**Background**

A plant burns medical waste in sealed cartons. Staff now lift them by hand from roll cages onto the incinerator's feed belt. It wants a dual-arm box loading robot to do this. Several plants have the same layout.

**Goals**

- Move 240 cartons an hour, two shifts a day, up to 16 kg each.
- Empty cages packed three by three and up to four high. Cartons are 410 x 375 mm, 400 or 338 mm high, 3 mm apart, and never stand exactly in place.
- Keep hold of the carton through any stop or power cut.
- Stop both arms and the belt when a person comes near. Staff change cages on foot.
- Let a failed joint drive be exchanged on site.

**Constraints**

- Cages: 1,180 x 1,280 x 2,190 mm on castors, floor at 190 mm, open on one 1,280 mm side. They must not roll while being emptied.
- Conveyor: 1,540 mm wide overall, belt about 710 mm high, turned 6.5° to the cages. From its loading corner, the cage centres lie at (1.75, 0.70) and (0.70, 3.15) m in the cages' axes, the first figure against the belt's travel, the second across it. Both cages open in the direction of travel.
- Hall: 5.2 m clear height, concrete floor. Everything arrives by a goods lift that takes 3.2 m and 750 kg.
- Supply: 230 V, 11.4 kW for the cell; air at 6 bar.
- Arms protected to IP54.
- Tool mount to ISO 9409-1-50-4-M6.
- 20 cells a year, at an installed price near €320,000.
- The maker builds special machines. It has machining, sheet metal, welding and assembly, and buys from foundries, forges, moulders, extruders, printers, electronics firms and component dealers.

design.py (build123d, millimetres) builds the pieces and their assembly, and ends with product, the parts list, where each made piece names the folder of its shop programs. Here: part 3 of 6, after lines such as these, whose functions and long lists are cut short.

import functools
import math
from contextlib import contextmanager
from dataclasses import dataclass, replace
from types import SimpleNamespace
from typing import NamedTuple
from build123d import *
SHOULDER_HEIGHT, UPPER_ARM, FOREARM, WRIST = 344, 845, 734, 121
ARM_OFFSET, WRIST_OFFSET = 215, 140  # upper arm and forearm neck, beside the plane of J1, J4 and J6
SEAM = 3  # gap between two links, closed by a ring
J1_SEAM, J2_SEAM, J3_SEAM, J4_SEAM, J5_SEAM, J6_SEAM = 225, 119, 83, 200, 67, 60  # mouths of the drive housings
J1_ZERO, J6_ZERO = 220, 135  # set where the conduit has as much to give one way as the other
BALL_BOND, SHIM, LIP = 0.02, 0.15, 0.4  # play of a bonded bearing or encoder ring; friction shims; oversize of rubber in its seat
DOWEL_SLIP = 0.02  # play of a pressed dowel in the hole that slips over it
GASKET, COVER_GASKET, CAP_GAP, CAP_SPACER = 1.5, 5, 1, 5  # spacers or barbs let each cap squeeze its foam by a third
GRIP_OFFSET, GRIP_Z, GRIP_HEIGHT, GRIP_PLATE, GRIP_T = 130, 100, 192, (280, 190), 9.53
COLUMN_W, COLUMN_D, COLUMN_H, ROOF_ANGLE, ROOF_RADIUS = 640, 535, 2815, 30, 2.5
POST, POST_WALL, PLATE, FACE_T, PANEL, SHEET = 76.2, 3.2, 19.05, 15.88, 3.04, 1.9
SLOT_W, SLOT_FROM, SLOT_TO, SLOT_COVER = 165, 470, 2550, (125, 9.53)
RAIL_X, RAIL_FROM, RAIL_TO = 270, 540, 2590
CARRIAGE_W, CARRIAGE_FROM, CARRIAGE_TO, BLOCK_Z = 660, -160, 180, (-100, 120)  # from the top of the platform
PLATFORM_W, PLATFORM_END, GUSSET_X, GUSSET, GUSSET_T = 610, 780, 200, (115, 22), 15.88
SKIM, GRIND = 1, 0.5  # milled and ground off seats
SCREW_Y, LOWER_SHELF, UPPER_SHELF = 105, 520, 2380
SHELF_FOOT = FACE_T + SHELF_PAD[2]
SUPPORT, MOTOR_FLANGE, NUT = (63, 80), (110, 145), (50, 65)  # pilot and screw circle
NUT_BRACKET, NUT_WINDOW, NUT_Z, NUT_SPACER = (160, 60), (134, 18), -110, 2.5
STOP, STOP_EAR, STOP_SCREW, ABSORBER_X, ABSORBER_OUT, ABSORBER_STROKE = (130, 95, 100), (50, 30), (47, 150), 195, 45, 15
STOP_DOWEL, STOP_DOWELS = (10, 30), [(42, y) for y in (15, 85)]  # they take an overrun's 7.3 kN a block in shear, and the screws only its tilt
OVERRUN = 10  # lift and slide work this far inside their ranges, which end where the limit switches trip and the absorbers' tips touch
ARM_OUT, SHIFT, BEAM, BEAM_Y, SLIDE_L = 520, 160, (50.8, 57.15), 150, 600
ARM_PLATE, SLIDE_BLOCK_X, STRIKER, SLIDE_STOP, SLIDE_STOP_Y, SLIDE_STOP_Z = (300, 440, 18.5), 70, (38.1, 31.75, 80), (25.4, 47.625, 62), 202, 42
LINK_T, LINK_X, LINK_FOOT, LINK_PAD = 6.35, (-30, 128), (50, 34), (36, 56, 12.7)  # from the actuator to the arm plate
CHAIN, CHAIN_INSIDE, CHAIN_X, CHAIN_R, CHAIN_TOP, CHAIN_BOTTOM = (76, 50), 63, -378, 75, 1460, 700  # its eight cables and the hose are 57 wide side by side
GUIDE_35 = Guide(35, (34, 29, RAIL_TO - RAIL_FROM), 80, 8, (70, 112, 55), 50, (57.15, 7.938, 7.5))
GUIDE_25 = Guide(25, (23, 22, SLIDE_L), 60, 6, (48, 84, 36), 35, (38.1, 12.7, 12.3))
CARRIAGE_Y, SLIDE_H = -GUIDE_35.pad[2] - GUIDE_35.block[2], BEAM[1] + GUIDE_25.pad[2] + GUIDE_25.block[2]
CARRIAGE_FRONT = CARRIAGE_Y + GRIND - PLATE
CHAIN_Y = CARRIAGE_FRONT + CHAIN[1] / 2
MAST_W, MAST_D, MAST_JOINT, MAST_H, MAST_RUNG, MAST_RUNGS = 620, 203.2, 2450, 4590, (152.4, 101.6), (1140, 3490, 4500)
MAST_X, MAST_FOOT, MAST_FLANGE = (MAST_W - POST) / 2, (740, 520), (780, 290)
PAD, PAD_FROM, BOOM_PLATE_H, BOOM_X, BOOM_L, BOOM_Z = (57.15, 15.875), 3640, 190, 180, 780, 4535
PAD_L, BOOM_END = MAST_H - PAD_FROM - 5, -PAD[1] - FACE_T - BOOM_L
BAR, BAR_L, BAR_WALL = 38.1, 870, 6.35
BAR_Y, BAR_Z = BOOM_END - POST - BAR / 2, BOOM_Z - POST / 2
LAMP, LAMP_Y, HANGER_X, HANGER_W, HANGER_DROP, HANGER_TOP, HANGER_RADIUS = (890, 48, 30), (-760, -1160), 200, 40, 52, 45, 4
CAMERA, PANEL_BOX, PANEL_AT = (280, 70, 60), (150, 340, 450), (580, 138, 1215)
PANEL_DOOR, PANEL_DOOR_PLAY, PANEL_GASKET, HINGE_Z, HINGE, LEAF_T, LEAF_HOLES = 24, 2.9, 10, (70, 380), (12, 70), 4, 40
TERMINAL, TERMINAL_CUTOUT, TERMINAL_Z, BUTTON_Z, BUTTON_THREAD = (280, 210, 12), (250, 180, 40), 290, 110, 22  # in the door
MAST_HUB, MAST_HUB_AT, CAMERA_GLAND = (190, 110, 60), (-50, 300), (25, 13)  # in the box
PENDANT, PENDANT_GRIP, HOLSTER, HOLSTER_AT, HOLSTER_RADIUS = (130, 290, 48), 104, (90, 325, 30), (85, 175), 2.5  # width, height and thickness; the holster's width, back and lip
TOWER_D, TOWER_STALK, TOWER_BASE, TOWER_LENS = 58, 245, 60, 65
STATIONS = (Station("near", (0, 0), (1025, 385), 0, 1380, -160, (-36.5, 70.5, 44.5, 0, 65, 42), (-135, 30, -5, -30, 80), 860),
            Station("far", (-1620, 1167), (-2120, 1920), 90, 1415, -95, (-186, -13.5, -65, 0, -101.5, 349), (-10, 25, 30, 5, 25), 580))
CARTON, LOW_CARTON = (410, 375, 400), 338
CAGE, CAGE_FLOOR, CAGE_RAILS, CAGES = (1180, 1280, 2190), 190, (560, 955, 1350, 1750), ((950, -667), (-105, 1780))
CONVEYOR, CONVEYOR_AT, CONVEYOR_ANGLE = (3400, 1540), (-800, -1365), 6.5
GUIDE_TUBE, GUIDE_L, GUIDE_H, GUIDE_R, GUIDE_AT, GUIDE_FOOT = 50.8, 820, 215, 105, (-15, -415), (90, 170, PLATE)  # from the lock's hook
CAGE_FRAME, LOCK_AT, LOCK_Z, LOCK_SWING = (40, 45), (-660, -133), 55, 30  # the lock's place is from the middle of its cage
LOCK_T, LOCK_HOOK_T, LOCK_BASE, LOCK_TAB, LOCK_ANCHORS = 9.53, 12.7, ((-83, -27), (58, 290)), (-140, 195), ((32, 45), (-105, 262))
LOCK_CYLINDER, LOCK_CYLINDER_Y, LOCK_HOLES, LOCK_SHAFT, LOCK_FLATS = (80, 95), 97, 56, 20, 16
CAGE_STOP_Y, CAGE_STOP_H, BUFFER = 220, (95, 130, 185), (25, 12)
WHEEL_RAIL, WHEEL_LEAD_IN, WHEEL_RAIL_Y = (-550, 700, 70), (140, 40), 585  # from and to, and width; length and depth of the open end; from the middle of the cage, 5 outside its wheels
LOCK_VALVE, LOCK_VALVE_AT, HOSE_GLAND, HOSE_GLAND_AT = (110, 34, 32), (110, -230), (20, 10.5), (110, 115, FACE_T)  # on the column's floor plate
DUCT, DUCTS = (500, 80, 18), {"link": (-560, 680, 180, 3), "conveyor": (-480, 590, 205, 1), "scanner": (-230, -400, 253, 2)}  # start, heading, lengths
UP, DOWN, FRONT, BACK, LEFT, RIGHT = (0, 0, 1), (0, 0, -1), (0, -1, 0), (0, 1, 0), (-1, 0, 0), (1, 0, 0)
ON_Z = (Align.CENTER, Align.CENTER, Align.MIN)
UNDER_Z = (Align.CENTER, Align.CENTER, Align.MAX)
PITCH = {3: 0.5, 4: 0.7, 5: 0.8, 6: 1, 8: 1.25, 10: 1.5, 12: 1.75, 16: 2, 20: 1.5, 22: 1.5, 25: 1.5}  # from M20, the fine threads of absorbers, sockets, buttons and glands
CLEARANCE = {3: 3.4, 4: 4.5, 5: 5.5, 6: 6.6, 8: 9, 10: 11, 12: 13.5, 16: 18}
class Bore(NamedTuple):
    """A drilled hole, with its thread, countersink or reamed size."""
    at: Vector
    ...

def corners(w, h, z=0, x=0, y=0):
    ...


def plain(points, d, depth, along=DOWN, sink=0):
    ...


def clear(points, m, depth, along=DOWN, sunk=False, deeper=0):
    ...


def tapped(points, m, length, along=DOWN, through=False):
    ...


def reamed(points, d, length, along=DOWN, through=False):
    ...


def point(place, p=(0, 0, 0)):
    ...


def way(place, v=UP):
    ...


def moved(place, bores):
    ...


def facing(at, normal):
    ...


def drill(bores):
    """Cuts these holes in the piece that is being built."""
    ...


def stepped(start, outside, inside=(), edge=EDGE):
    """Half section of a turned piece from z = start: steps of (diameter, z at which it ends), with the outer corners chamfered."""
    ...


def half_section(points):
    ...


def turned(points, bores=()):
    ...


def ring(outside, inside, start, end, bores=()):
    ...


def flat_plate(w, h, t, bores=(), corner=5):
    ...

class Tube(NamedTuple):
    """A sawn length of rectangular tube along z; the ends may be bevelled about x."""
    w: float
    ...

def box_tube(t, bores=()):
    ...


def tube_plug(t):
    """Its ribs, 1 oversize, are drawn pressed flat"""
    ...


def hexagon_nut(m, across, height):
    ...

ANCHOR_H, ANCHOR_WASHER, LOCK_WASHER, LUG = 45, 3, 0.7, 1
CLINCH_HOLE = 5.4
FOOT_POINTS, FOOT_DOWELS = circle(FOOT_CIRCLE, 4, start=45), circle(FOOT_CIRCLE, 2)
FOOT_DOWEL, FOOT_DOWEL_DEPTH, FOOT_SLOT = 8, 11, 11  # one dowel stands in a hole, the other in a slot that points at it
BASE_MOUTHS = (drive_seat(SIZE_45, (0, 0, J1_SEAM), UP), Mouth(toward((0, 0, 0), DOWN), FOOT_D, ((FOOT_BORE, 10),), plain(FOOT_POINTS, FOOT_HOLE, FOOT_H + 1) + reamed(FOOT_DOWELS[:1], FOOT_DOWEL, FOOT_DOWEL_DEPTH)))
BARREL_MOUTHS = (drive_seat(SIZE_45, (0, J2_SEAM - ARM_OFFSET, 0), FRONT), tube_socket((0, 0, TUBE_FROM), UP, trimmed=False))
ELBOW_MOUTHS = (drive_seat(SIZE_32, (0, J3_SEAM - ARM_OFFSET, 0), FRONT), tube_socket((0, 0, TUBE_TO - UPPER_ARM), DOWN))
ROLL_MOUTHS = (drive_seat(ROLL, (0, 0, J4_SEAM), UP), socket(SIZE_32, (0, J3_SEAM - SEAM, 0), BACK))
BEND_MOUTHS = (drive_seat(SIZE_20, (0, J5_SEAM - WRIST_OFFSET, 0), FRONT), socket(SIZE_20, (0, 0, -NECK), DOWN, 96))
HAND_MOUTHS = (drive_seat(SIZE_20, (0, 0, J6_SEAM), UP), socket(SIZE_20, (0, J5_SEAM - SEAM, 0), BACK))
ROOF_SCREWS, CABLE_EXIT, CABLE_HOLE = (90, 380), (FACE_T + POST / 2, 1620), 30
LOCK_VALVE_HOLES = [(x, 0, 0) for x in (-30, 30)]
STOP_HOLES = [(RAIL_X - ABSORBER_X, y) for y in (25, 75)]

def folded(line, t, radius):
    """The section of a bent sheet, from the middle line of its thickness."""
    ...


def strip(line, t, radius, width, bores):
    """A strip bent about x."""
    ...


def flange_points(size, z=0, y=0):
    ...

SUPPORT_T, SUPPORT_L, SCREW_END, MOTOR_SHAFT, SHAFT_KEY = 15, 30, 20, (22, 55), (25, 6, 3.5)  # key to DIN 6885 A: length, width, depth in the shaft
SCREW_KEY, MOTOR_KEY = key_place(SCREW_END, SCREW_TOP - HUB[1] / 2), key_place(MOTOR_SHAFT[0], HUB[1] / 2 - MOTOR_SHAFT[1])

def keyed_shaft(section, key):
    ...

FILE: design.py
def make_lift_motor_rotor():
    return keyed_shaft(stepped(-MOTOR_SHAFT[1], [(MOTOR_SHAFT[0], 20.05), (50, 140.05)]), MOTOR_KEY)


NUT_BRACKET_HOLES = corners(84, 32, 0, 0, NUT_Z)
NUT_BRACKET_BORES = tapped(flange_points(NUT), 8, 18, UP)
NUT_REACH = SCREW_Y - CARRIAGE_Y - NUT_SPACER
NUT_BRACKET_FOOT_BORES = tapped([(x, -NUT_REACH, z - NUT_Z + NUT_BRACKET[1] / 2) for x, z, _ in NUT_BRACKET_HOLES], 10, 23, BACK)
NUT_SPACER_BORES = clear([(x, z - NUT_Z, NUT_SPACER) for x, z, _ in NUT_BRACKET_HOLES], 10, NUT_SPACER)


def make_nut_spacer():
    """Ground within 0.02 to the gap that is measured between carriage and nut bracket, 2.1 to 2.9, so that the nut runs on the screw's axis"""
    return flat_plate(*NUT_BRACKET, NUT_SPACER, NUT_SPACER_BORES)


def nut_bracket_outline():
    with BuildSketch() as outline:
        with Locations((0, -NUT_REACH)):
            Rectangle(NUT_BRACKET[0], NUT_REACH + 45, align=(Align.CENTER, Align.MIN))
        fillet(outline.vertices().group_by(Axis.Y)[-1], 30)
    return outline.sketch


def nut_bracket_window():
    with BuildSketch() as window:
        with Locations((0, SHELF_FOOT - SLOT_COVER[1] / 2 - SCREW_Y)):
            RectangleRounded(*NUT_WINDOW, 7)
    return window.sketch


def make_nut_bracket():
    """Reaches through the slot, from the carriage to the ball nut"""
    with BuildPart() as bracket:
        extrude(nut_bracket_outline(), amount=NUT_BRACKET[1])
        extrude(nut_bracket_window(), amount=NUT_BRACKET[1], mode=Mode.SUBTRACT)
        Hole(NUT[0] / 2)
        drill(NUT_BRACKET_BORES + NUT_BRACKET_FOOT_BORES)
    return bracket.part


def lift_stop_outline(hand):
    w, _, h = STOP
    points = [(-22, 0), (w - 22, 0), (w - 22, h), (STOP_EAR[0] - 22, h), (STOP_EAR[0] - 22, STOP_EAR[1]), (-22, STOP_EAR[1])]
    with BuildSketch() as outline:
        Polygon(*[(hand * x, y) for x, y in points[::hand]], align=None)
        fillet(outline.vertices(), 9)
    return outline.sketch


def lift_stop_bores(hand):
    return clear([(hand * x, y, STOP[1]) for x, y in STOP_HOLES], 10, STOP[1])


def lift_stop_dowels(hand):
    return reamed([(hand * x, y, 0) for x, y in STOP_DOWELS], STOP_DOWEL[0] + DOWEL_SLIP, STOP_DOWEL[1] / 2 + 1, UP)


ABSORBER_Y = CARRIAGE_FRONT + PLATE / 2


def lift_stop_threads(hand):
    """For the absorber, and for the stop screw that the carriage meets 1 before the absorber bottoms."""
    x, z, thread = hand * STOP_SCREW[0], -ABSORBER_Y, STOP_EAR[1]
    relief = Bore(Vector(x, STOP[2], z), Vector(FRONT), CLEARANCE[12], STOP[2] - thread, through=False)
    return [relief] + tapped([(x, 0, z)], 12, thread, BACK, through=True) + tapped([(0, 0, z)], 20, thread, BACK, through=True)


def make_lift_stop_right():
    with BuildPart() as stop:
        extrude(lift_stop_outline(1), amount=STOP[1], dir=UP)
        drill(lift_stop_bores(1) + lift_stop_dowels(1) + lift_stop_threads(1))
    return stop.part


def make_lift_stop_left():
    return mirror(make_lift_stop_right(), Plane.YZ)


def make_shock_absorber():
    """From its tip, with its whole stroke still to go."""
    return turned(stepped(0, [(18, 12), (8, 12 + ABSORBER_STROKE), (20, 112), (14, 120)]))


CARRIAGE_HOLES = [p for x in (-RAIL_X, RAIL_X) for z in BLOCK_Z for p in corners(GUIDE_35.holes, GUIDE_35.holes, PLATE, x, z)]
CHAIN_COVER_HOLES = [(14 - CARRIAGE_W / 2, z, 0) for z in (-140, 50, 20)]  # two screws and the carriage's earth stud
CARRIAGE_PLATE_BORES = clear(CARRIAGE_HOLES, 8, PLATE) + moved(Pos(0, 0, PLATE), clear(NUT_BRACKET_HOLES, 10, PLATE) + tapped(CHAIN_COVER_HOLES, 6, PLATE, through=True))


def carriage_outline():
    with BuildSketch() as outline, Locations((0, (CARRIAGE_FROM + CARRIAGE_TO) / 2)):
        RectangleRounded(CARRIAGE_W, CARRIAGE_TO - CARRIAGE_FROM, 10)
    return outline.sketch


def make_carriage_plate():
    """Its back, the seat of the blocks and the nut bracket, is ground flat after welding."""
    with BuildPart() as plate:
        extrude(Pos(0, 0, GRIND) * carriage_outline(), amount=PLATE - GRIND)
        drill(CARRIAGE_PLATE_BORES)
    return plate.part


SLIDE_END = SHIFT + OVERRUN
SLIDE_STOP_X = SLIDE_END + STRIKER[0] / 2 + ABSORBER_OUT + SLIDE_STOP[0] / 2
SLIDE_STOPS, SLIDE_STOP_HOLES = corners(2 * SLIDE_STOP_X, 2 * SLIDE_STOP_Y), [(0, y, SLIDE_STOP[2]) for y in (-16.5, 16.5)]
MODULE, MODULE_HOLES, SLIDER_HOLES = (SLIDE_L - 20, 84, 76), corners(300, 104, 8), corners(30, 14, 0, LINK_X[0])
PLATFORM_BORES = tapped([(x, y, PLATE) for x, y, _ in MODULE_HOLES] + [(x, y + dy, PLATE) for x, y, _ in SLIDE_STOPS for _, dy, _ in SLIDE_STOP_HOLES], 6, PLATE, through=True)


def make_platform():
    """Its origin lies under the middle of the cross slide."""
    with BuildPart() as plate:
        with BuildSketch() as outline:
            with Locations((0, ARM_OUT - PLATFORM_END)):
                Rectangle(PLATFORM_W, PLATFORM_END + CARRIAGE_FRONT, align=(Align.CENTER, Align.MIN))
            fillet(outline.vertices().group_by(Axis.Y)[0], 15)
        extrude(amount=PLATE)
        drill(PLATFORM_BORES)
    return plate.part


def make_gusset():
    length = PLATFORM_END + CARRIAGE_FRONT - 20
    with BuildPart() as gusset:
        with BuildSketch():
            Polygon((12, 0), (0, -12), (0, -GUSSET[0]), (60, -GUSSET[0]), (length, -GUSSET[1]), (length, 0), align=None)
        extrude(amount=GUSSET_T)
    return gusset.part


SLIDE_BEAM = Tube(*BEAM, 6.35, SLIDE_L)


def make_slide_beam():
    return box_tube(SLIDE_BEAM)


def make_slide_beam_plug():
    return tube_plug(SLIDE_BEAM)


def make_slide_module():
    length, w, h = MODULE
    with BuildPart() as module:
        Box(length, w, h, align=ON_Z)
        with GridLocations(300, 0, 2, 1):
            Box(40, w + 38, 8, align=ON_Z)
        with Locations((length / 2 - 20, 34, 0)):
            Box(40, w + 68, h, align=ON_Z)
        with Locations((length / 2 - 80, 78, 12)):
            Box(90, 60, 60, align=ON_Z)
        with Locations((0, 0, h - 50)):
            Box(length - 100, 60, 36, align=ON_Z, mode=Mode.SUBTRACT)
            Box(length - 100, 30, 50, align=ON_Z, mode=Mode.SUBTRACT)
        drill(clear(MODULE_HOLES, 6, 8))
    return module.part


LINK_Z, LINK_PAD_HOLES = SLIDE_H - LINK_PAD[2] - LINK_T, corners(16, 36)
SLIDER_BORES = moved(Pos(0, 0, LINK_Z), tapped(SLIDER_HOLES, 6, 15))
DRIVE_LINK_BORES = moved(Pos(0, 0, LINK_T), clear(SLIDER_HOLES, 6, LINK_T)) + moved(Pos(LINK_X[1], 0, LINK_T), tapped(LINK_PAD_HOLES, 6, LINK_T, through=True))
LINK_PAD_BORES = clear(LINK_PAD_HOLES, 6, LINK_PAD[2], UP)


def make_slider():
    with BuildPart() as slider:
        with Locations((0, 0, MODULE[2] - 49.95)):
            Box(110, 59.9, 35.9, align=ON_Z)
            Box(110, 28, 53, align=ON_Z)
        with Locations((LINK_X[0], 0, LINK_Z)):
            Box(LINK_FOOT[0], 70, LINK_Z - MODULE[2] - 2, align=UNDER_Z)
        drill(SLIDER_BORES)
    return slider.part


def make_drive_link():
    """Stiff along the slide, while its waist gives 0.3 across it under 70 N: only the two rails guide the arm plate."""
    with BuildPart() as link:
        with BuildSketch() as outline:
            for x, size in ((LINK_X[0], LINK_FOOT), (sum(LINK_X) / 2, (LINK_X[1] - LINK_X[0], 6.5)), (LINK_X[1], LINK_PAD[:2])):
                with Locations((x, 0)):
                    Rectangle(*size)
            fillet(outline.vertices(), 5)
        extrude(amount=LINK_T)
        drill(DRIVE_LINK_BORES)
    return link.part


def make_link_pad():
    return flat_plate(*LINK_PAD, LINK_PAD_BORES)


SLIDE_STOP_BORES = clear(SLIDE_STOP_HOLES, 6, SLIDE_STOP[2]) + tapped([(SLIDE_STOP[0] / 2, 0, SLIDE_STOP_Z)], 20, SLIDE_STOP[0], LEFT, through=True)
STRIKER_HOLES = [(x, 0, STRIKER[2]) for x in (-10, 10)]
STRIKER_BORES = tapped(STRIKER_HOLES, 8, 18)


def make_slide_stop():
    with BuildPart() as stop:
        Box(*SLIDE_STOP, align=ON_Z)
        drill(SLIDE_STOP_BORES)
    return stop.part


def make_striker():
    with BuildPart() as striker:
        Box(*STRIKER, align=ON_Z)
        drill(STRIKER_BORES)
    return striker.part


SLIDE_BLOCKS = corners(2 * SLIDE_BLOCK_X, 2 * BEAM_Y)
ARM_PLATE_T = ARM_PLATE[2]
ARM_PLATE_HOLES = [p for x, y, _ in SLIDE_BLOCKS for p in corners(GUIDE_25.holes, GUIDE_25.holes, ARM_PLATE_T, x, y)]
STRIKER_SCREWS = [(x, y, ARM_PLATE_T) for y in (-SLIDE_STOP_Y, SLIDE_STOP_Y) for x, _, _ in STRIKER_HOLES]
LINK_SCREWS = [(LINK_X[1] + x, y, ARM_PLATE_T) for x, y, _ in LINK_PAD_HOLES]
MANIFOLD, MANIFOLD_AT, MANIFOLD_PORT, MANIFOLD_HOLES = (94, 36, 30), (-130, 198, ARM_PLATE_T), 50, [(x, 0, 0) for x in (-6, 16)]
MANIFOLD_OUTLET = tapped([(-MANIFOLD_PORT, 0, MANIFOLD[2])], 12, 10)
ARM_PLATE_BORES = (clear(ARM_PLATE_HOLES, 6, ARM_PLATE_T) + clear(STRIKER_SCREWS, 8, ARM_PLATE_T) + clear(LINK_SCREWS, 6, ARM_PLATE_T, sunk=True) + moved(Pos(MANIFOLD_AT), tapped(MANIFOLD_HOLES, 6, ARM_PLATE_T, through=True))
                   + moved(Pos(0, 0, ARM_PLATE_T), tapped(FOOT_POINTS, 12, ARM_PLATE_T, through=True) + reamed(FOOT_DOWELS, FOOT_DOWEL, ARM_PLATE_T, through=True)))


def make_arm_plate():
    return flat_plate(*ARM_PLATE, ARM_PLATE_BORES, 10)


def make_air_manifold():
    """Its ports stand out over the edge of the arm plate."""
    with BuildPart() as manifold:
        with Locations((26, 0, 0)):
            Box(*MANIFOLD, align=(Align.MAX, Align.CENTER, Align.MIN))
        drill(clear(MANIFOLD_HOLES, 6, MANIFOLD[2], UP) + MANIFOLD_OUTLET)
    return manifold.part


HOSE_ELBOW, HOSE_ELBOW_KNEE = (20, 19), Pos(0, 0, 22) * Rot(0, 45, 0)  # diameter, and length from the knee


def make_hose_elbow():
    with BuildPart() as elbow:
        with BuildSketch():
            RegularPolygon(11, 6, major_radius=False)
        extrude(amount=8)
        with BuildLine():
            FilletPolyline((0, 0, 8), HOSE_ELBOW_KNEE.position, point(HOSE_ELBOW_KNEE, (0, 0, HOSE_ELBOW[1])), radius=14)
        with BuildSketch(Plane.XY.offset(8)):
            Circle(HOSE_ELBOW[0] / 2)
        sweep()
        Cylinder(6, 9, align=UNDER_Z)
    return elbow.part


CLAMP_EYE, CLAMP_BORE, CLAMP_SCREWS = CHAIN[1] / 2, 23, [(x, 0, 0) for x in (-17, 17)]
CLAMP_BORES = tapped(CLAMP_SCREWS, 5, 10, UP)


def make_chain_clamp():
    """Grips the cables at one end of the drag chain."""
    return flat_plate(46, 18, 2 * CLAMP_EYE - 3, CLAMP_BORES + plain([(0, -9, CLAMP_EYE)], CLAMP_BORE, 18, BACK), 3)


def make_post_grommet():
    return turned(stepped(2, [(CABLE_HOLE + 5, 0), (CABLE_HOLE + LIP, -POST_WALL), (CABLE_HOLE + 2, -POST_WALL - 1.5)], [(CLAMP_BORE, -POST_WALL - 1.5)]))


GLAND_IN, PORT_IN, PORT_OUT, DUCT_EYE = 10, 28, 15, 8


def make_cable_gland(m, bore):
    return turned(stepped(-GLAND_IN, [(m, 0), (m + 6, 5), (m + 4, 24)], [(bore, 24)]))


def make_air_inlet():
    return turned(stepped(-GLAND_IN, [(20, 0), (26, 6), (12, 30)], [(6, 30)]))


def make_panel_port():
    return turned(stepped(-PORT_IN, [(12, 10 - PORT_IN), (20, 0), (26, 5), (12, PORT_OUT)]))

def make_floor_duct():
    length, w, h = DUCT
    with BuildPart() as duct:
        with BuildSketch(Plane.YZ):
            Polygon((-w / 2, 0), (w / 2, 0), (w / 2, 2), (10, h), (-10, h), (-w / 2, 2), align=None)
            with Locations((0, DUCT_EYE)):
                Circle(DUCT_EYE / 2, mode=Mode.SUBTRACT)
                Rectangle(0.5, h, align=(Align.CENTER, Align.MIN), mode=Mode.SUBTRACT)
        extrude(amount=length / 2, both=True)
    return duct.part


def make_tie_mount():
    with BuildPart() as mount:
        Box(28, 28, 2, align=ON_Z)
        Box(12, 14, 7, align=ON_Z)
        with Locations((0, 0, 2)):
            Box(12, 6, 3, align=ON_Z, mode=Mode.SUBTRACT)
    return mount.part


CHAIN_END, CHAIN_SCREWS, JUNCTION, JUNCTION_Z = -90, (-24, 24), (94, 76, 70), 138
CHAIN_END_HOLES, CHAIN_END_T, CHAIN_CLAMP_Z = corners(24, 24), 7, CHAIN_END + 40
CHAIN_END_BORES = tapped(CHAIN_END_HOLES, 5, CHAIN_END_T, UP, through=True)
JUNCTION_SCREWS, JUNCTION_WINDOW, JUNCTION_LID = (-39, 39), (62, 62), 16
JUNCTION_SOCKETS = {"arm": (-14, 14, 28, 2), "motor": (18, 17, 21, 2), "signals": (4, -20, 15, 2), "air": (-18, -20, 14, 18)}  # on its back: x, height, diameter, length
JUNCTION_BORES = tapped([(x, 0, 0) for x in JUNCTION_SCREWS], 4, 12, UP)
CHAIN_COVER_BORES = (clear([(x, z, PANEL) for x, z, _ in CHAIN_COVER_HOLES], 6, PANEL) + clear([(CHAIN_X + x, JUNCTION_Z, 0) for x in JUNCTION_SCREWS], 4, PANEL, UP, sunk=True)
                     + clear([(CHAIN_X + x, CHAIN_CLAMP_Z, PANEL) for x, _, _ in CLAMP_SCREWS] + [(CHAIN_X + x, CHAIN_END + z, PANEL) for x, z, _ in CHAIN_END_HOLES], 5, PANEL))


def make_chain_cover():
    """Carries the moving end of the drag chain and the junction box."""
    with BuildPart() as cover:
        with BuildSketch():
            with Locations((CHAIN_X + 12, CARRIAGE_TO)):
                RectangleRounded(118, 485, 6, align=(Align.CENTER, Align.MAX))
            with Locations((CHAIN_X, JUNCTION_Z)):
                RectangleRounded(*JUNCTION_WINDOW, 5, mode=Mode.SUBTRACT)
        extrude(amount=PANEL)
        drill(CHAIN_COVER_BORES)
    return cover.part


def make_junction_box():
    """Its sealed sockets stand through the window of the chain cover; four screws hold its lid."""
    w, h, deep = JUNCTION
    with BuildPart() as box:
        add(flat_plate(*JUNCTION, JUNCTION_BORES, 8))
        for x, y, d, length in JUNCTION_SOCKETS.values():
            with Locations((x, y)):
                Cylinder(d / 2, length, align=UNDER_Z)
        with BuildSketch(Plane.XY.offset(deep - JUNCTION_LID)):
            Rectangle(w, h)
            RectangleRounded(w - 2, h - 2, 7, mode=Mode.SUBTRACT)
        extrude(amount=1, mode=Mode.SUBTRACT)
        with Locations(*corners(w - 16, h - 16, deep)):
            Hole(4, 4)
            Cylinder(3, 4, align=UNDER_Z)
    return box.part


CHAIN_FIXED_Y = CHAIN_Y + 2 * CHAIN_R
CHAIN_BORES = tapped([(x, CHAIN_FIXED_Y - CHAIN[1] / 2, CHAIN_TOP - 20) for x in CHAIN_SCREWS], 5, CHAIN_END_T, BACK, through=True)
CHAIN_LUG = (-CHAIN_X - COLUMN_W / 2 + 42, 70)
CHAIN_LUG_BORES = moved(Pos(42 - CHAIN_LUG[0] / 2, 0, PANEL), clear([(x, -20, 0) for x in CHAIN_SCREWS] + [(x, 20, 0) for x, _, _ in CLAMP_SCREWS], 5, PANEL))


def make_chain_lug():
    return flat_plate(*CHAIN_LUG, PANEL, CHAIN_LUG_BORES, 2)


def make_chain_end():
    """The chain's moving end bracket, screwed to the chain cover; its cheeks pivot in the last link."""
    h = CHAIN[1]
    with BuildPart() as bracket:
        Box(CHAIN_INSIDE - 0.2, 56, h - 3.5, align=ON_Z)
        fillet(bracket.edges().filter_by(Axis.X).group_by(Axis.Z)[-1], 12)
        with Locations((0, 0, CHAIN_END_T)):
            Box(CHAIN_INSIDE - 5, 56, h, align=ON_Z, mode=Mode.SUBTRACT)
        drill(CHAIN_END_BORES)
    return bracket.part


def make_drag_chain(st):
    """The chain rolls with the lift."""
    (w, h), end = CHAIN, st.lift + CHAIN_END
    bend = CHAIN_BOTTOM + CHAIN_R + (st.lift - STATIONS[0].lift) // 2
    with BuildPart() as chain:
        for wide, out, mode in ((w, 0, Mode.ADD), (CHAIN_INSIDE, 3, Mode.SUBTRACT)):
            with BuildSketch(Plane.YZ):
                with BuildLine():
                    Line((CHAIN_FIXED_Y + out, CHAIN_TOP), (CHAIN_FIXED_Y + out, bend))
                    ThreePointArc((CHAIN_FIXED_Y + out, bend), (CHAIN_Y + CHAIN_R, bend - CHAIN_R - out), (CHAIN_Y - out, bend))
                    Line((CHAIN_Y - out, bend), (CHAIN_Y - out, end))
                trace(line_width=h)
            extrude(amount=wide / 2, both=True, mode=mode)
        links = [(0, y, z) for y, top in ((CHAIN_FIXED_Y, CHAIN_TOP), (CHAIN_Y, end)) for z in range(bend + 20, top - 50, 56)]
        with Locations(*links):
            Box(CHAIN_INSIDE, h, 30, mode=Mode.SUBTRACT)
            with GridLocations(w, 0, 2, 1):
                Box(4, h, 6, mode=Mode.SUBTRACT)
        with Locations((0, CHAIN_FIXED_Y - h / 2, CHAIN_TOP)):  # floor of the fixed end bracket
            Box(w, CHAIN_END_T, 40, align=(Align.CENTER, Align.MIN, Align.MAX))
        drill(CHAIN_BORES)
    return chain.part


# ================================================================ camera mast: its boom points toward -y
LOWER_POST = Tube(POST, MAST_D, POST_WALL, MAST_JOINT - FACE_T - PLATE)
UPPER_POST = Tube(POST, MAST_D, POST_WALL, MAST_H - MAST_JOINT - FACE_T - PANEL)
RUNG = Tube(*MAST_RUNG, POST_WALL, MAST_W - 2 * POST)
BOOM, BOOM_HEAD = Tube(POST, POST, POST_WALL, BOOM_L), Tube(POST, POST, BAR_WALL, 2 * BOOM_X + POST + 30)
CAMERA_BAR = Tube(BAR, BAR, BAR_WALL, BAR_L)
MAST_ANCHORS = corners(MAST_FOOT[0] - 80, MAST_FOOT[1] - 80, PLATE)
FLANGE_HOLES = [(x * (MAST_FLANGE[0] / 2 - 35), y * (MAST_FLANGE[1] / 2 - 30), FACE_T) for x in (-1, 0, 1) for y in (-1, 0, 1) if x or y]
FLANGE_VENTS = plain([(x, 0, FACE_T) for x in (-MAST_X, MAST_X)], 40, FACE_T)
MAST_FOOT_BORES = clear(MAST_ANCHORS, 16, PLATE) + plain([(x, 0, PLATE) for x in (-MAST_X, MAST_X)], 40, PLATE)
LOWER_FLANGE_BORES, UPPER_FLANGE_BORES = tapped(FLANGE_HOLES, 12, FACE_T, through=True) + FLANGE_VENTS, clear(FLANGE_HOLES, 12, FACE_T) + FLANGE_VENTS
BOOM_PLATE_Z, BOOM_SCREWS, BAR_SCREWS, CAMERA_SCREWS = MAST_H - BOOM_PLATE_H / 2, (-68, 0, 68), (-110, 110), (-60, 60)
PAD_BORES = tapped([(0, -PAD[1] / 2, BOOM_PLATE_Z + z - PAD_FROM) for z in BOOM_SCREWS], 10, PAD[1], BACK, through=True)
BOOM_PLATE_BORES = (clear([(x, z, FACE_T) for x in (-MAST_X, MAST_X) for z in BOOM_SCREWS] + [(0, BOOM_SCREWS[0], FACE_T)], 10, FACE_T)
                    + plain([(x, BOOM_Z - BOOM_PLATE_Z, FACE_T) for x in (-BOOM_X, BOOM_X)], 30, FACE_T))
BOOM_HEAD_BORES = tapped([(-POST / 2, (BAR - POST) / 2, BOOM_HEAD.length / 2 + z) for z in BAR_SCREWS], 6, BAR_WALL + 1, RIGHT, through=True)
HANGER_SCREWS = (-10, 10)
CAMERA_BAR_BORES = (clear([(-BAR / 2, 0, BAR_L / 2 + z) for z in BAR_SCREWS], 6, BAR, RIGHT) + clear([(0, BAR / 2, BAR_L / 2 + z) for z in CAMERA_SCREWS], 6, BAR, FRONT)
                    + tapped([(0, -BAR / 2, BAR_L / 2 + x + dx) for x in (-HANGER_X, HANGER_X) for dx in HANGER_SCREWS], 5, BAR_WALL + 1, BACK, through=True))
ALONG_X = Plane((0, 0, 0), x_dir=BACK, z_dir=RIGHT).location  # lays a tube along x: its width along y, its height along z


def make_mast_foot():
    return flat_plate(*MAST_FOOT, PLATE, MAST_FOOT_BORES, 20)


def make_lower_post():
    return box_tube(LOWER_POST)


def make_upper_post():
    return box_tube(UPPER_POST)


def make_rung():
    return box_tube(RUNG)


def make_lower_flange():
    return flat_plate(*MAST_FLANGE, FACE_T, LOWER_FLANGE_BORES, 10)


def make_upper_flange():
    return flat_plate(*MAST_FLANGE, FACE_T, UPPER_FLANGE_BORES, 10)


def make_post_cap():
    return flat_plate(POST - 2, MAST_D - 2, PANEL, corner=6)


def make_boom_pad():
    with BuildPart() as pad:
        Box(*PAD, PAD_L, align=ON_Z)
        drill(PAD_BORES)
    return pad.part


def make_boom_plate():
    return flat_plate(MAST_W, BOOM_PLATE_H, FACE_T, BOOM_PLATE_BORES, 8)


def make_boom():
    return box_tube(BOOM)


def make_boom_head():
    return box_tube(BOOM_HEAD, BOOM_HEAD_BORES)


def make_camera_bar():
    return box_tube(CAMERA_BAR, CAMERA_BAR_BORES)


def make_boom_head_plug():
    return tube_plug(BOOM_HEAD)


def make_camera_bar_plug():
    return tube_plug(CAMERA_BAR)


HANGER_LINE = [(LAMP_Y[1] - BAR_Y - 22, -HANGER_DROP), (-HANGER_TOP, -HANGER_DROP), (-HANGER_TOP, -PANEL / 2), (HANGER_TOP, -PANEL / 2), (HANGER_TOP, -HANGER_DROP), (LAMP_Y[0] - BAR_Y + 22, -HANGER_DROP)]
HANGER_BORES = clear([(x, 0, 0) for x in HANGER_SCREWS] + [(0, y - BAR_Y, PANEL / 2 - HANGER_DROP) for y in LAMP_Y], 5, PANEL)
LAMP_BORES, CAMERA_BORES = tapped([(x, 0, 0) for x in (-HANGER_X, HANGER_X)], 5, 10), tapped([(x, 0, 0) for x in CAMERA_SCREWS], 6, 14)


def make_lamp_hanger():
    return strip(HANGER_LINE, PANEL, HANGER_RADIUS, HANGER_W, HANGER_BORES)


def make_light_bar():
    with BuildPart() as lamp:
        Box(*LAMP, align=UNDER_Z)
        fillet(lamp.edges().filter_by(Axis.X).group_by(Axis.Z)[0], 12)
        drill(LAMP_BORES)
    return lamp.part


def make_camera():
    with BuildPart() as camera:
        Box(*CAMERA, align=UNDER_Z)
        fillet(camera.edges().filter_by(Axis.Z), 15)
        with Locations((0, 0, -CAMERA[2])), GridLocations(100, 0, 3, 1):
            Cylinder(17, 8, mode=Mode.SUBTRACT)
        drill(CAMERA_BORES)
    return camera.part


PANEL_ARM = Tube(POST, POST / 2, POST_WALL, PANEL_AT[0] + 44 - MAST_W / 2)
PANEL_SCREWS = (-45, 15)
PANEL_ARM_Z = [PANEL_AT[0] + x - MAST_W / 2 for x in PANEL_SCREWS]
PANEL_ARM_BORES = clear([(0, POST / 4, z) for z in PANEL_ARM_Z], 8, POST_WALL + 1, FRONT) + plain([(0, -POST / 4, z) for z in PANEL_ARM_Z], 16, POST_WALL + 1, BACK)  # the heads pass the lower wall
TOWER_AT = (-30, 120, PANEL_BOX[2])
CASE_DEPTH, DOOR_Y, HINGE_X = PANEL_BOX[0] - SHEET - CAP_GAP, PANEL_BOX[1] / 2 + PANEL_DOOR_PLAY + SHEET, PANEL_BOX[0] / 2 - PANEL_DOOR - 2
ON_CASE, ON_DOOR = (Plane((side * PANEL_BOX[0] / 2, 0, PANEL_BOX[2] / 2), x_dir=(0, -side, 0), z_dir=(-side, 0, 0)).location for side in (-1, 1))  # the two pans, in the box
LEAF_PLACES, LEAF_X = [*((1, z) for z in HINGE_Z), (-1, PANEL_BOX[2] / 2)], (HINGE_X - 18, HINGE_X + 11)  # side and height of the hinges and the latch; their screws in case and door
BOX_PORTS = {"Mast gland": ((0, 125, 0), 25), "Camera gland": ((0, 75, 0), 25), "Panel port": ((-20, -110, 0), 20)}
MAST_HUB_PLACE = ON_CASE * Pos(MAST_HUB_AT[0], MAST_HUB_AT[1] - PANEL_BOX[2] / 2, SHEET)
MAST_HUB_BORES = tapped(corners(MAST_HUB[0] - 50, MAST_HUB[1] - 30), 4, 8, UP)
TERMINAL_PLACE, BUTTON_PLACE = (ON_DOOR * Pos(0, z - PANEL_BOX[2] / 2, 0) * Rot(0, 180, 0) for z in (TERMINAL_Z, BUTTON_Z))
TERMINAL_BORES = tapped(corners(TERMINAL[0] - 14, TERMINAL[1] - 14), 4, 7, UP)
HOLSTER_PLACE = Plane((-PANEL_BOX[0] / 2, *HOLSTER_AT), x_dir=FRONT, z_dir=RIGHT).location  # its y runs down
HOLSTER_LINE = [(-HOLSTER[2], -PENDANT[2] - 1 - 1.5 * SHEET), (SHEET / 2, -PENDANT[2] - 1 - 1.5 * SHEET), (SHEET / 2, -SHEET / 2), (-HOLSTER[1], -SHEET / 2)]


def leaf_screws(door):
    """Of the hinges and the latch, in the case or the door: each pair, and the way that it faces."""
    y = DOOR_Y if door else PANEL_BOX[1] / 2
    return [([(LEAF_X[door], side * y, z + k * LEAF_HOLES / 2) for k in (-1, 1)], Vector(0, side, 0)) for side, z in LEAF_PLACES]


def leaf_bores(door):
    return [b for points, out in leaf_screws(door) for b in plain(points, CLINCH_HOLE, SHEET, -out)]


CASE_BORES = moved(ON_CASE.inverse(), leaf_bores(False) + clear([(x, 0, 0) for x in PANEL_SCREWS], 8, SHEET, UP) + plain([TOWER_AT], 20.5, SHEET)
                   + [b for at, m in BOX_PORTS.values() for b in plain([at], m + 0.5, SHEET, UP)] + moved(MAST_HUB_PLACE, clear([b.at for b in MAST_HUB_BORES], 4, SHEET)))
DOOR_BORES = moved(ON_DOOR.inverse(), leaf_bores(True) + moved(TERMINAL_PLACE, clear([b.at for b in TERMINAL_BORES], 4, SHEET)) + moved(BUTTON_PLACE, plain([(0, 0, 0)], BUTTON_THREAD + 0.3, SHEET)))
CASE_PAN, DOOR_PAN, PAN_CORNER = (*PANEL_BOX[1:], CASE_DEPTH), (2 * DOOR_Y, PANEL_BOX[2] + 2 * DOOR_Y - PANEL_BOX[1], PANEL_DOOR), 0.1


def make_panel_arm():
    return box_tube(PANEL_ARM, PANEL_ARM_BORES)


def make_panel_arm_plug():
    return tube_plug(PANEL_ARM)


def pan(w, h, depth, bores):
    """A sheet with four sides bent up, which meet edge to edge at the corners."""
    with BuildPart() as piece:
        for across, along, turn in ((h, w, 0), (w, h, 90)):
            plane, y = Plane(Rot(0, 0, turn) * Plane.YZ.location), (across - SHEET) / 2
            extrude(plane * folded([(-y, depth), (-y, SHEET / 2), (y, SHEET / 2), (y, depth)], SHEET, SHEET), amount=along / 2 - 2 * SHEET, both=True)
            with BuildSketch(plane), Locations((-y, depth), (y, depth)):
                Rectangle(SHEET, depth - 2 * SHEET, align=(Align.CENTER, Align.MAX))
            extrude(amount=along / 2 - SHEET - PAN_CORNER, both=True)
        drill(bores)
    return piece.part


def make_operator_case():
    return pan(*CASE_PAN, CASE_BORES)


def terminal_cutout():
    with BuildSketch() as cutout, Locations((0, TERMINAL_Z - PANEL_BOX[2] / 2)):
        RectangleRounded(*TERMINAL_CUTOUT[:2], 2)
    return cutout.sketch


def make_operator_door():
    """Its screen and stop button look away from the cell."""
    with BuildPart() as door:
        add(pan(*DOOR_PAN, DOOR_BORES))
        extrude(terminal_cutout(), amount=SHEET, mode=Mode.SUBTRACT)
    return door.part


def make_door_gasket():
    with BuildPart() as gasket:
        with BuildSketch():
            RectangleRounded(PANEL_BOX[1] + 1, PANEL_BOX[2] + 1, 1)
            RectangleRounded(PANEL_BOX[1] - 2 * PANEL_GASKET, PANEL_BOX[2] - 2 * PANEL_GASKET, 3, mode=Mode.SUBTRACT)
        extrude(amount=GASKET)
    return gasket.part


def leaf(door):
    """The plate of a hinge or latch. Its x starts at the hinge's pin, and its z at the side of the door."""
    x, z = LEAF_X[door] - HINGE_X, 0 if door else PANEL_BOX[1] / 2 - DOOR_Y
    with BuildPart() as plate:
        with Locations((x, 0, z)):
            add(flat_plate(18, HINGE[1], LEAF_T, clear([(0, k * LEAF_HOLES / 2, LEAF_T) for k in (-1, 1)], 4, LEAF_T), 2))
        if not door:
            with Locations((-2, 0, z)):
                Box(8, HINGE[1] / 2, LEAF_T - z, align=(Align.MAX, Align.CENTER, Align.MIN))
    return plate.part


def make_hinge_case_leaf():
    with BuildPart() as half:
        add(leaf(False))
        with Locations(Pos(0, 0, HINGE[0] / 2) * Rot(90, 0, 0)):
            Cylinder(HINGE[0] / 2, HINGE[1] / 2)
            Cylinder(HINGE[0] / 4 - 0.05, HINGE[1])
    return half.part


def make_hinge_door_leaf():
    with BuildPart() as half:
        add(leaf(True))
        with Locations(Pos(0, 0, HINGE[0] / 2) * Rot(90, 0, 0)):
            Cylinder(HINGE[0] / 2, HINGE[1])
            Cylinder(HINGE[0] / 2 + 0.5, HINGE[1] / 2 + 0.2, mode=Mode.SUBTRACT)
            Cylinder(HINGE[0] / 4, HINGE[1], mode=Mode.SUBTRACT)
    return half.part


def make_draw_latch():
    """Its lever lies past centre, and its claw behind the keeper's lip."""
    with BuildPart() as latch:
        add(leaf(False))
        extrude(half_section([(-48, 3), (-48, 6), (-20, 12), (12, 12), (12, 5), (9, 5), (9, 9), (-2, 9), (-2, 3)]), amount=11, both=True)
    return latch.part


def make_latch_keeper():
    with BuildPart() as keeper:
        add(leaf(True))
        with Locations((7, 0, LEAF_T)):
            Box(4, 22, 4.5, align=ON_Z)
    return keeper.part


def make_terminal():
    (w, h, t), (inner_w, inner_h, deep) = TERMINAL, TERMINAL_CUTOUT
    with BuildPart() as terminal:
        add(flat_plate(w, h, t, TERMINAL_BORES))
        with Locations((0, 0, t)):
            Box(w - 40, h - 44, 2, mode=Mode.SUBTRACT)
        Box(inner_w - 2, inner_h - 2, deep, align=UNDER_Z)
    return terminal.part


def make_stop_button():
    return turned(stepped(-34, [(19, -12), (BUTTON_THREAD, 0), (30, 12)]))


def make_stop_mushroom():
    return turned(stepped(12, [(18, 20), (40, 33)], edge=3))


def make_mast_hub():
    return flat_plate(*MAST_HUB, MAST_HUB_BORES)


def make_panel_nut():
    return hexagon_nut(8, 13, 6.8)


def make_holster():
    return strip(HOLSTER_LINE, SHEET, HOLSTER_RADIUS, HOLSTER[0], ())


def make_pendant():
    """From the lower edge of its back: the grip with the keys, and the wider head with the screen."""
    w, h, t = PENDANT
    with BuildPart() as pendant:
        with BuildSketch() as outline:
            side = [(PENDANT_GRIP / 2, 0), (PENDANT_GRIP / 2, 0.35 * h), (w / 2, 0.5 * h), (w / 2, h)]
            Polygon(*side, *((-x, y) for x, y in side[::-1]), align=None)
            fillet(outline.vertices(), 18)
        extrude(amount=t)
        fillet(pendant.edges().group_by(Axis.Z)[0] + pendant.edges().group_by(Axis.Z)[-1], 6)
        with BuildSketch(Plane.XY.offset(t)), Locations((0, 0.68 * h)):
            RectangleRounded(w - 30, 0.3 * h, 3)
        extrude(amount=-2, mode=Mode.SUBTRACT)
        with BuildSketch(Plane.XY.offset(t)), Locations((0, 0.31 * h)), GridLocations(25, 23, 3, 4):
            RectangleRounded(19, 16, 3)
        extrude(amount=1.5)
        with Locations((w / 4, 0.91 * h, t)):  # stop button
            add(turned(stepped(0, [(16, 8), (30, 18)], edge=2)))
    return pendant.part


def make_signal_tower():
    return turned(stepped(-12, [(20, 0), (34, 12), (18, TOWER_STALK), (TOWER_D, TOWER_STALK + TOWER_BASE)]))


def make_lens():
    return turned(stepped(0, [(TOWER_D - 6, 2), (TOWER_D, TOWER_LENS)], edge=1.5))


# ================================================================ cage guide and cage lock, and what belongs to the plant
def make_cage_guide():
    with BuildPart() as guide:
        with BuildLine(Plane.YZ) as hoop:
            FilletPolyline((0, 0), (0, GUIDE_H), (GUIDE_L, GUIDE_H), (GUIDE_L, 0), radius=GUIDE_R)
        with BuildSketch():
            Circle(GUIDE_TUBE / 2)
            Circle(GUIDE_TUBE / 2 - POST_WALL, mode=Mode.SUBTRACT)
        sweep(path=hoop.line)
    return guide.part


GUIDE_ANCHORS = [(0, y, GUIDE_FOOT[2]) for y in (-55, 55)]
GUIDE_FOOT_BORES = clear(GUIDE_ANCHORS, 16, GUIDE_FOOT[2]) + plain([(0, 0, GUIDE_FOOT[2])], 12, GUIDE_FOOT[2])


def make_guide_foot():
    return flat_plate(*GUIDE_FOOT, GUIDE_FOOT_BORES, 10)


WHEEL_RAIL_ANCHORS = [(x, WHEEL_RAIL[2] / 2, PLATE) for x in (-480, 0, 480)]
WHEEL_RAIL_BORES = clear(WHEEL_RAIL_ANCHORS, 16, PLATE)


def make_wheel_rail():
    """Keeps a cage from rolling sideways. The same piece, turned over, lies on the cage's other side."""
    (start, stop, w), (lead, deep) = WHEEL_RAIL, WHEEL_LEAD_IN
    with BuildPart() as piece:
        with BuildSketch() as outline:
            Polygon((start, 0), (stop - lead, 0), (stop, deep), (stop, w), (start, w), align=None)
            fillet(outline.vertices(), 8)
        extrude(amount=PLATE)
        drill(WHEEL_RAIL_BORES)
    return piece.part


RAIL_OUT = -LOCK_AT[0] - CAGE[0] / 2  # from the lock's shaft to the frame of the cage
BUFFER_AT = (RAIL_OUT - BUFFER[1], CAGE_FLOOR - CAGE_FRAME[1] / 2, FACE_T / 2)
LOCK_BASE_BORES = clear([(*p, LOCK_T) for p in LOCK_ANCHORS], 16, LOCK_T)
LOCK_BRACKET_BORES = clear(corners(LOCK_HOLES, LOCK_HOLES, LOCK_T), 6, LOCK_T)
CAGE_STOP_BORES = tapped([BUFFER_AT], 6, 14, LEFT)
LOCK_CYLINDER_BORES = tapped(corners(LOCK_HOLES, LOCK_HOLES), 6, 13)
LOCK_SHOULDER = LOCK_CYLINDER_Y - LOCK_HOOK_T / 2
LOCK_SHAFT_BORES = tapped([(0, 0, LOCK_SHOULDER + LOCK_HOOK_T - 0.7)], 8, 16)


def make_lock_base():
    ((left, front), (right, back)), (tab_x, tab_y) = LOCK_BASE, LOCK_TAB
    with BuildPart() as base:
        with BuildSketch() as outline:
            Polygon((left, front), (right, front), (right, back), (tab_x, back), (tab_x, tab_y), (left, tab_y), align=None)
            fillet(outline.vertices(), 8)
        extrude(amount=LOCK_T)
        drill(LOCK_BASE_BORES)
    return base.part


def make_lock_bracket():
    half, foot = LOCK_CYLINDER[0] / 2, LOCK_T - LOCK_Z
    with BuildPart() as bracket:
        with BuildSketch() as outline:
            Polygon((-half - 10, foot), (half + 10, foot), (half, half), (-half, half), align=None)
            fillet(outline.vertices().group_by(Axis.Y)[-1], 8)
            with Locations((0, half)):  # the cylinder's neck drops in from above
                SlotCenterToCenter(2 * half, LOCK_SHAFT + 16, rotation=90, mode=Mode.SUBTRACT)
        extrude(amount=LOCK_T)
        drill(LOCK_BRACKET_BORES)
    return bracket.part


def make_cage_stop():
    """Carries the buffer that the hook draws the cage against. Its back stays under the guide and the hoses."""
    (low, middle, high), left, right = CAGE_STOP_H, LOCK_TAB[0] + 6, BUFFER_AT[0]
    with BuildPart() as stop:
        with BuildSketch() as outline:
            Polygon((left, LOCK_T), (right, LOCK_T), (right, high), (right - 35, high), (right - 65, middle), (left + 35, middle), (left, low), align=None)
            fillet(outline.vertices().filter_by_position(Axis.Y, low, high), 4)
        extrude(amount=FACE_T)
        drill(CAGE_STOP_BORES)
    return stop.part


def make_cage_buffer():
    return turned(stepped(-12, [(6, 0), BUFFER], edge=1))


def shaft_flats(play=0):
    with BuildSketch() as section:
        Circle((LOCK_SHAFT + play) / 2)
        Rectangle(2 * LOCK_SHAFT, LOCK_FLATS + play, mode=Mode.INTERSECT)
    return section.sketch


def make_lock_hook():
    """Swings up under the cage, and its nose takes the frame from behind with 180 N."""
    x, z, nose = RAIL_OUT + CAGE_FRAME[0], CAGE_FLOOR - CAGE_FRAME[1] - LOCK_Z - 4, (24, 36)
    with BuildPart() as hook:
        with BuildSketch() as outline:
            Polygon((-40, 4), (-8, -40), (x + nose[0] + 4, z - 10), (x + nose[0], z + nose[1]), (x, z + nose[1]), (x, z), (x - 24, z), align=None)
            fillet(outline.vertices(), 4)
            add(shaft_flats(0.2), mode=Mode.SUBTRACT)
        extrude(amount=LOCK_HOOK_T)
    return hook.part


def make_lock_cylinder():
    side, length = LOCK_CYLINDER
    with BuildPart() as cylinder:
        Box(side, side, length, align=UNDER_Z)
        chamfer(cylinder.edges().filter_by(Axis.Z), 7)
        with GridLocations(side, 24, 2, 2):  # slots for sensors
            Box(8, 5, length, align=UNDER_Z, mode=Mode.SUBTRACT)
        Cylinder(LOCK_SHAFT / 2 + 7.5, 30, align=ON_Z)
        add(turned(stepped(-length + 10, [(LOCK_SHAFT + 0.05, -60), (44, -20), (LOCK_SHAFT + 0.05, 30)], edge=0)), mode=Mode.SUBTRACT)
        drill(LOCK_CYLINDER_BORES)
    return cylinder.part


def make_lock_shaft():
    with BuildPart() as shaft:
        revolve(half_section(stepped(11 - LOCK_CYLINDER[1], [(LOCK_SHAFT, -59.95), (43.9, -20.05), (LOCK_SHAFT, LOCK_SHOULDER)], edge=0)), Axis.Z)
        extrude(Pos(0, 0, LOCK_SHOULDER) * shaft_flats(), amount=LOCK_SHAFT_BORES[0].at.Z - LOCK_SHOULDER)
        drill(LOCK_SHAFT_BORES)
    return shaft.part


def make_lock_washer():
    return ring(24, 8.4, 0, 2)


def make_lock_valve():
    length, w, h = LOCK_VALVE
    with BuildPart() as valve:
        Box(length - 34, w, h, align=ON_Z)
        with Locations((0, 0, 4)):  # a coil at each end
            Box(length, w - 8, h - 6, align=ON_Z)
        drill(clear(LOCK_VALVE_HOLES, 6, h, UP))
    return valve.part


def make_carton(height=CARTON[2]):
    with BuildPart() as carton:
        Box(*CARTON[:2], height, align=ON_Z)
        chamfer(carton.edges(), 4)
    return carton.part


def make_low_carton():
    return make_carton(LOW_CARTON)


def make_roll_cage():
    """Open toward -x."""
    w, d, h = CAGE
    with BuildPart() as cage:
        with Locations((0, 0, CAGE_FLOOR)):
            Box(w, d, CAGE_FRAME[1], align=UNDER_Z)
        with Locations((0, 0, CAGE_FLOOR - 5)):
            Box(w - 2 * CAGE_FRAME[0], d - 240, CAGE_FRAME[1], align=UNDER_Z, mode=Mode.SUBTRACT)
        with Locations(*corners(w, d, CAGE_FLOOR - 80)):
            Box(40, 40, h - CAGE_FLOOR + 80, align=ON_Z)
        for z in CAGE_RAILS:
            with Locations((0, -d / 2, z), (0, d / 2, z)):
                Box(w, 20, 30)
            with Locations((w / 2, 0, z)):
                Box(20, d, 30)
        bars = [(k * w / 5 - w / 2, y) for k in range(1, 5) for y in (-d / 2, d / 2)] + [(w / 2, k * d / 5 - d / 2) for k in range(1, 5)]
        with Locations(*[(x, y, CAGE_FLOOR - 10) for x, y in bars]):
            Box(16, 16, CAGE_RAILS[-1] - CAGE_FLOOR, align=ON_Z)
        with Locations(*corners(w - 240, d - 160, 60)):
            Cylinder(62, 40, rotation=(90, 0, 0))
            Box(60, 54, CAGE_FLOOR - 100, align=ON_Z)
        split(bisect_by=Plane.XY)  # the tyres flatten under the load
    return cage.part


def make_conveyor():
    """From the floor under its near right corner; the belt runs toward -x."""
    (length, w), top = CONVEYOR, BELT_Z
    with BuildPart() as conveyor:
        with Locations((-length / 2, w / 2, top)):
            Box(length - 40, w - 100, 260, align=UNDER_Z)
        with Locations((-length / 2, 55, 0), (-length / 2, w - 55, 0)):
            Box(length, 110, top + 18, align=ON_Z)
        with Locations((-60, w / 2, top - 300)):
            Box(120, w, 335, align=ON_Z)
        with Locations((-2080, w - 55, top), (-length + 100, w - 55, top)):
            Box(60, 50, 500, align=ON_Z)
        with Locations(*[(-(length + 1900) / 2, w - 85, top + z) for z in (90, 290, 490)]):
            Box(length - 1900, 40, 40)
        with BuildSketch(Plane.XZ.offset(-80)):  # handle
            with Locations((-675, top + 18)):
                Trapezoid(140, 100, 72, align=(Align.CENTER, Align.MIN))
                Trapezoid(120, 90, 72, align=(Align.CENTER, Align.MIN), mode=Mode.SUBTRACT)
        extrude(amount=-30)
        for x, z, size in ((-20, top, (40, 40, 460)), (30, top - 65, (60, 70, 365))):  # post and control pendant
            with Locations((x, 130, z)):
                Box(*size, align=ON_Z)
        with BuildSketch(Plane.XZ.offset(-95)):  # the pendant's buttons
            with Locations((30, top + 60)), GridLocations(0, 36, 1, 6):
                Circle(11)
        extrude(amount=5)
        with Locations((-720, 0, 0)):  # seams of the near side frame
            Box(6, 8, top + 18, align=ON_Z, mode=Mode.SUBTRACT)
        with Locations((-(length + 720) / 2, 55, top + 18)):
            Box(length - 720, 6, 8, mode=Mode.SUBTRACT)
    return conveyor.part


# ================================================================ the cell: where each copy stands, what holds it, and the order
def link_frames(base, angles):
    j1, j2, j3, j4, j5, j6 = angles
    frames = [base]
    for step in (Rot(0, 0, j1 + J1_ZERO), Pos(0, 0, SHOULDER_HEIGHT) * Rot(0, j2, 0), Pos(0, 0, UPPER_ARM) * Rot(0, j3, 0), Rot(0, 0, j4), Pos(0, 0, FOREARM) * Rot(0, j5, 0), Rot(0, 0, j6 + J6_ZERO)):
        frames.append(frames[-1] * step)
    return frames


class Frames:
    """The places of one station's column, carriage, arm plate, links, drives, tool face and mast."""

    def __init__(self, st):
        self.column = Pos(*st.column) * Rot(0, 0, st.heading)
        self.mast = Pos(*st.mast) * Rot(0, 0, st.heading)
        self.carriage = self.column * Pos(0, 0, st.lift)
        self.slide = self.carriage * Pos(0, -ARM_OUT, 0)
        self.plate = self.slide * Pos(st.shift, 0, SLIDE_H)
        self.links = f = link_frames(self.plate * Pos(0, 0, ARM_PLATE_T), st.angles)
        self.housings = [f[0], f[2] * Pos(0, ARM_OFFSET, 0), f[2] * Pos(0, ARM_OFFSET, UPPER_ARM), f[3], f[4] * Pos(0, WRIST_OFFSET, FOREARM), f[5]]
        self.drives = [h * m[0].place for h, m in zip(self.housings, (BASE_MOUTHS, BARREL_MOUTHS, ELBOW_MOUTHS, ROLL_MOUTHS, BEND_MOUTHS, HAND_MOUTHS))]
        self.drives[2] *= Rot(0, 0, -120)  # the tall plugs on J3's board stand under the dome of the cap
        self.outputs = [Plane(d.position, x_dir=way(link, RIGHT), z_dir=way(d)).location for d, link in zip(self.drives, [f[1], f[1], *f[3:]])]
        self.shoulder, self.forearm = f[1] * Pos(0, 0, SHOULDER_HEIGHT), f[4] * Pos(0, 0, J4_SEAM + SEAM)
        self.tool = f[6] * Pos(0, 0, WRIST)
        self.cups = self.tool * Pos(GRIP_OFFSET, 0, GRIP_Z)
        self.grip = self.tool * Pos(GRIP_OFFSET, 0, GRIP_HEIGHT)


BELT_Z = Frames(STATIONS[0]).grip.position.Z - 2 * CARTON[2]
STEEL, SHEET_STEEL, ALLOY = "mild steel S235", "steel DC01", "alloy steel 42CrMo4"  # the alloy bar comes quenched and tempered
ALU, CAST = "aluminium 6061-T6", "aluminium A356"  # the foundry delivers the links in T6, solution treated and aged
GREY, YELLOW, DARK, NAVY, SILVER, BLACK = "#b9bcb4 paint", "#c9b91e paint", "#343840 paint", "#2b303b paint", "#c8c8c6 paint", "black plastic"

class Cell:
    """Collects the pieces, their copies and joins, and the order in which they go together."""

    def __init__(self):
        self.pieces, self.places, self.bodies = {}, {}, {"frame": []}
        self.joins, self.order, self.mounted = [], [], []
        self.joints, self.couples, self.drives, self.stops, self.tools = [], [], [], [], []
        self.harnesses = []

    def made(self, names, material, finish, **words):
        for name in names.split(", "):
            self.pieces[name] = {"folder": name.lower().replace(" ", "_"), "material": material, "finish": finish, **words}

    def bought(self, name, sold_as, finish, grams, bores=(), male=(), **words):
        threads = [{"male": False, "d": b.tap, "pitch": PITCH[b.tap], "from": b.at, "to": b.at + b.along * b.sized} for b in bores if b.tap]
        threads += [{"male": True, "d": d, "pitch": pitch, "from": (0, 0, a), "to": (0, 0, b)} for d, pitch, a, b in male]
        self.pieces[name] = {"bought": sold_as, "finish": finish, "grams": grams, **({"threads": threads} if threads else {}), **words}

    def copy(self, piece, place, body):
        self.places.setdefault(piece, []).append(place)
        self.bodies.setdefault(body, []).append(name := f"{piece}-{len(self.places[piece])}")
        return name

    def last(self, piece, back=0):
        return f"{piece}-{len(self.places[piece]) - back}"

    def harness(self, name, after, a, b, runs, ends={}, **words):
        self.harnesses.append({"name": name, "after": after, "ends": {"a": a, "b": b, **ends}, "runs": runs, **words})

    def step(self, names, towards, travel, **words):
        self.order.append({"put": names, **(words or {"from": towards, "travel": travel})})

    def put(self, piece, place, body, side=UP, travel=60, on=(), by="weld", **words):
        """One copy, which comes from that side of its own coordinates and is joined to the copies in on."""
        name = self.copy(piece, place, body)
        self.step([name], way(place, side), travel, **words)
        self.joins += [[name, other, by] for other in on]
        return name

    def screws(self, kind, m, length, frame, points, body, out=UP, travel=0, **words):
        """All but those of caps, hatches and doors get thread locker, which also seals the holes that go through."""
        places = [frame * facing(p, out) for p in points]
        piece = f"{kind} screw M{m}x{length}"
        self.pieces[piece] = {"bought": f"{dict(Cap='ISO4762', Sunk='ISO10642', Button='ISO7380', Hex='ISO4017')[kind]} M{m}x{length}"}
        names = [self.copy(piece, place, body) for place in places]
        self.step(names, way(places[0]), travel or length + 1, **words)
        return names

    def screw_ring(self, frame, bores, m, length, body, finish="blackened steel"):
        for b in bores:
            if b.sink:
                self.screws("Sunk", m, length, frame, [b.at + b.along * (b.sink / 2 - 1.12 * m)], body, -b.along)
        self.pieces[f"Sunk screw M{m}x{length}"]["finish"] = finish

    def dowel(self, d, length, place, body, into, diamond=False):
        piece = f"{'Diamond pin' if diamond else 'Dowel'} {d}x{length}"
        if diamond:
            self.bought(piece, f"diamond locating pin {d} x {length}, shank s6, head {d - DOWEL_SLIP:g}", "steel", round(d * d * length / 190, 1), material="steel")
        else:
            self.pieces[piece] = {"bought": f"ISO2338 {d}x{length}"}
        return self.put(piece, place, body, travel=length, on=[into], by="press")

    def anchor(self, plate, frame, points, travel=30):
        names = [self.copy("Floor anchor", frame * Pos(x, y), "frame") for x, y, _ in points]
        self.step(names, UP, 30)
        self.mounted += [plate, *names]
        for piece, z in (("Anchor washer", 0), ("Anchor nut", ANCHOR_WASHER)):
            self.step([self.copy(piece, frame * Pos(0, 0, z) * Pos(p), "frame") for p in points], UP, travel)

    def wall(self, piece, place, nuts, on):
        with self.group(f"{piece.lower()} {len(self.places.get(piece, ())) + 1}", way(place), 60):
            sheet = self.put(piece, place, "frame", on=on)
            self.step(names := [self.copy("Clinch nut", place * facing(p, DOWN), "frame") for p in nuts], -way(place), 10)
            self.joins += [[name, sheet, "press"] for name in names]

    def plugs(self, piece, tube, body, back=0, ends=(0, 1)):
        for k in ends:
            self.put(f"{piece} plug", self.places[piece][-1 - back] * Pos(0, 0, k * tube.length) * Rot(180 - 180 * k, 0, 0), body, travel=20, on=[self.last(piece, back)], by="press")

    @contextmanager
    def group(self, name, towards=UP, travel=100, **words):
        outer, self.order = self.order, []
        yield
        outer.append({"group": name, "steps": self.order})
        self.order = outer
        self.step([f"@{name}"], towards, travel, **words)
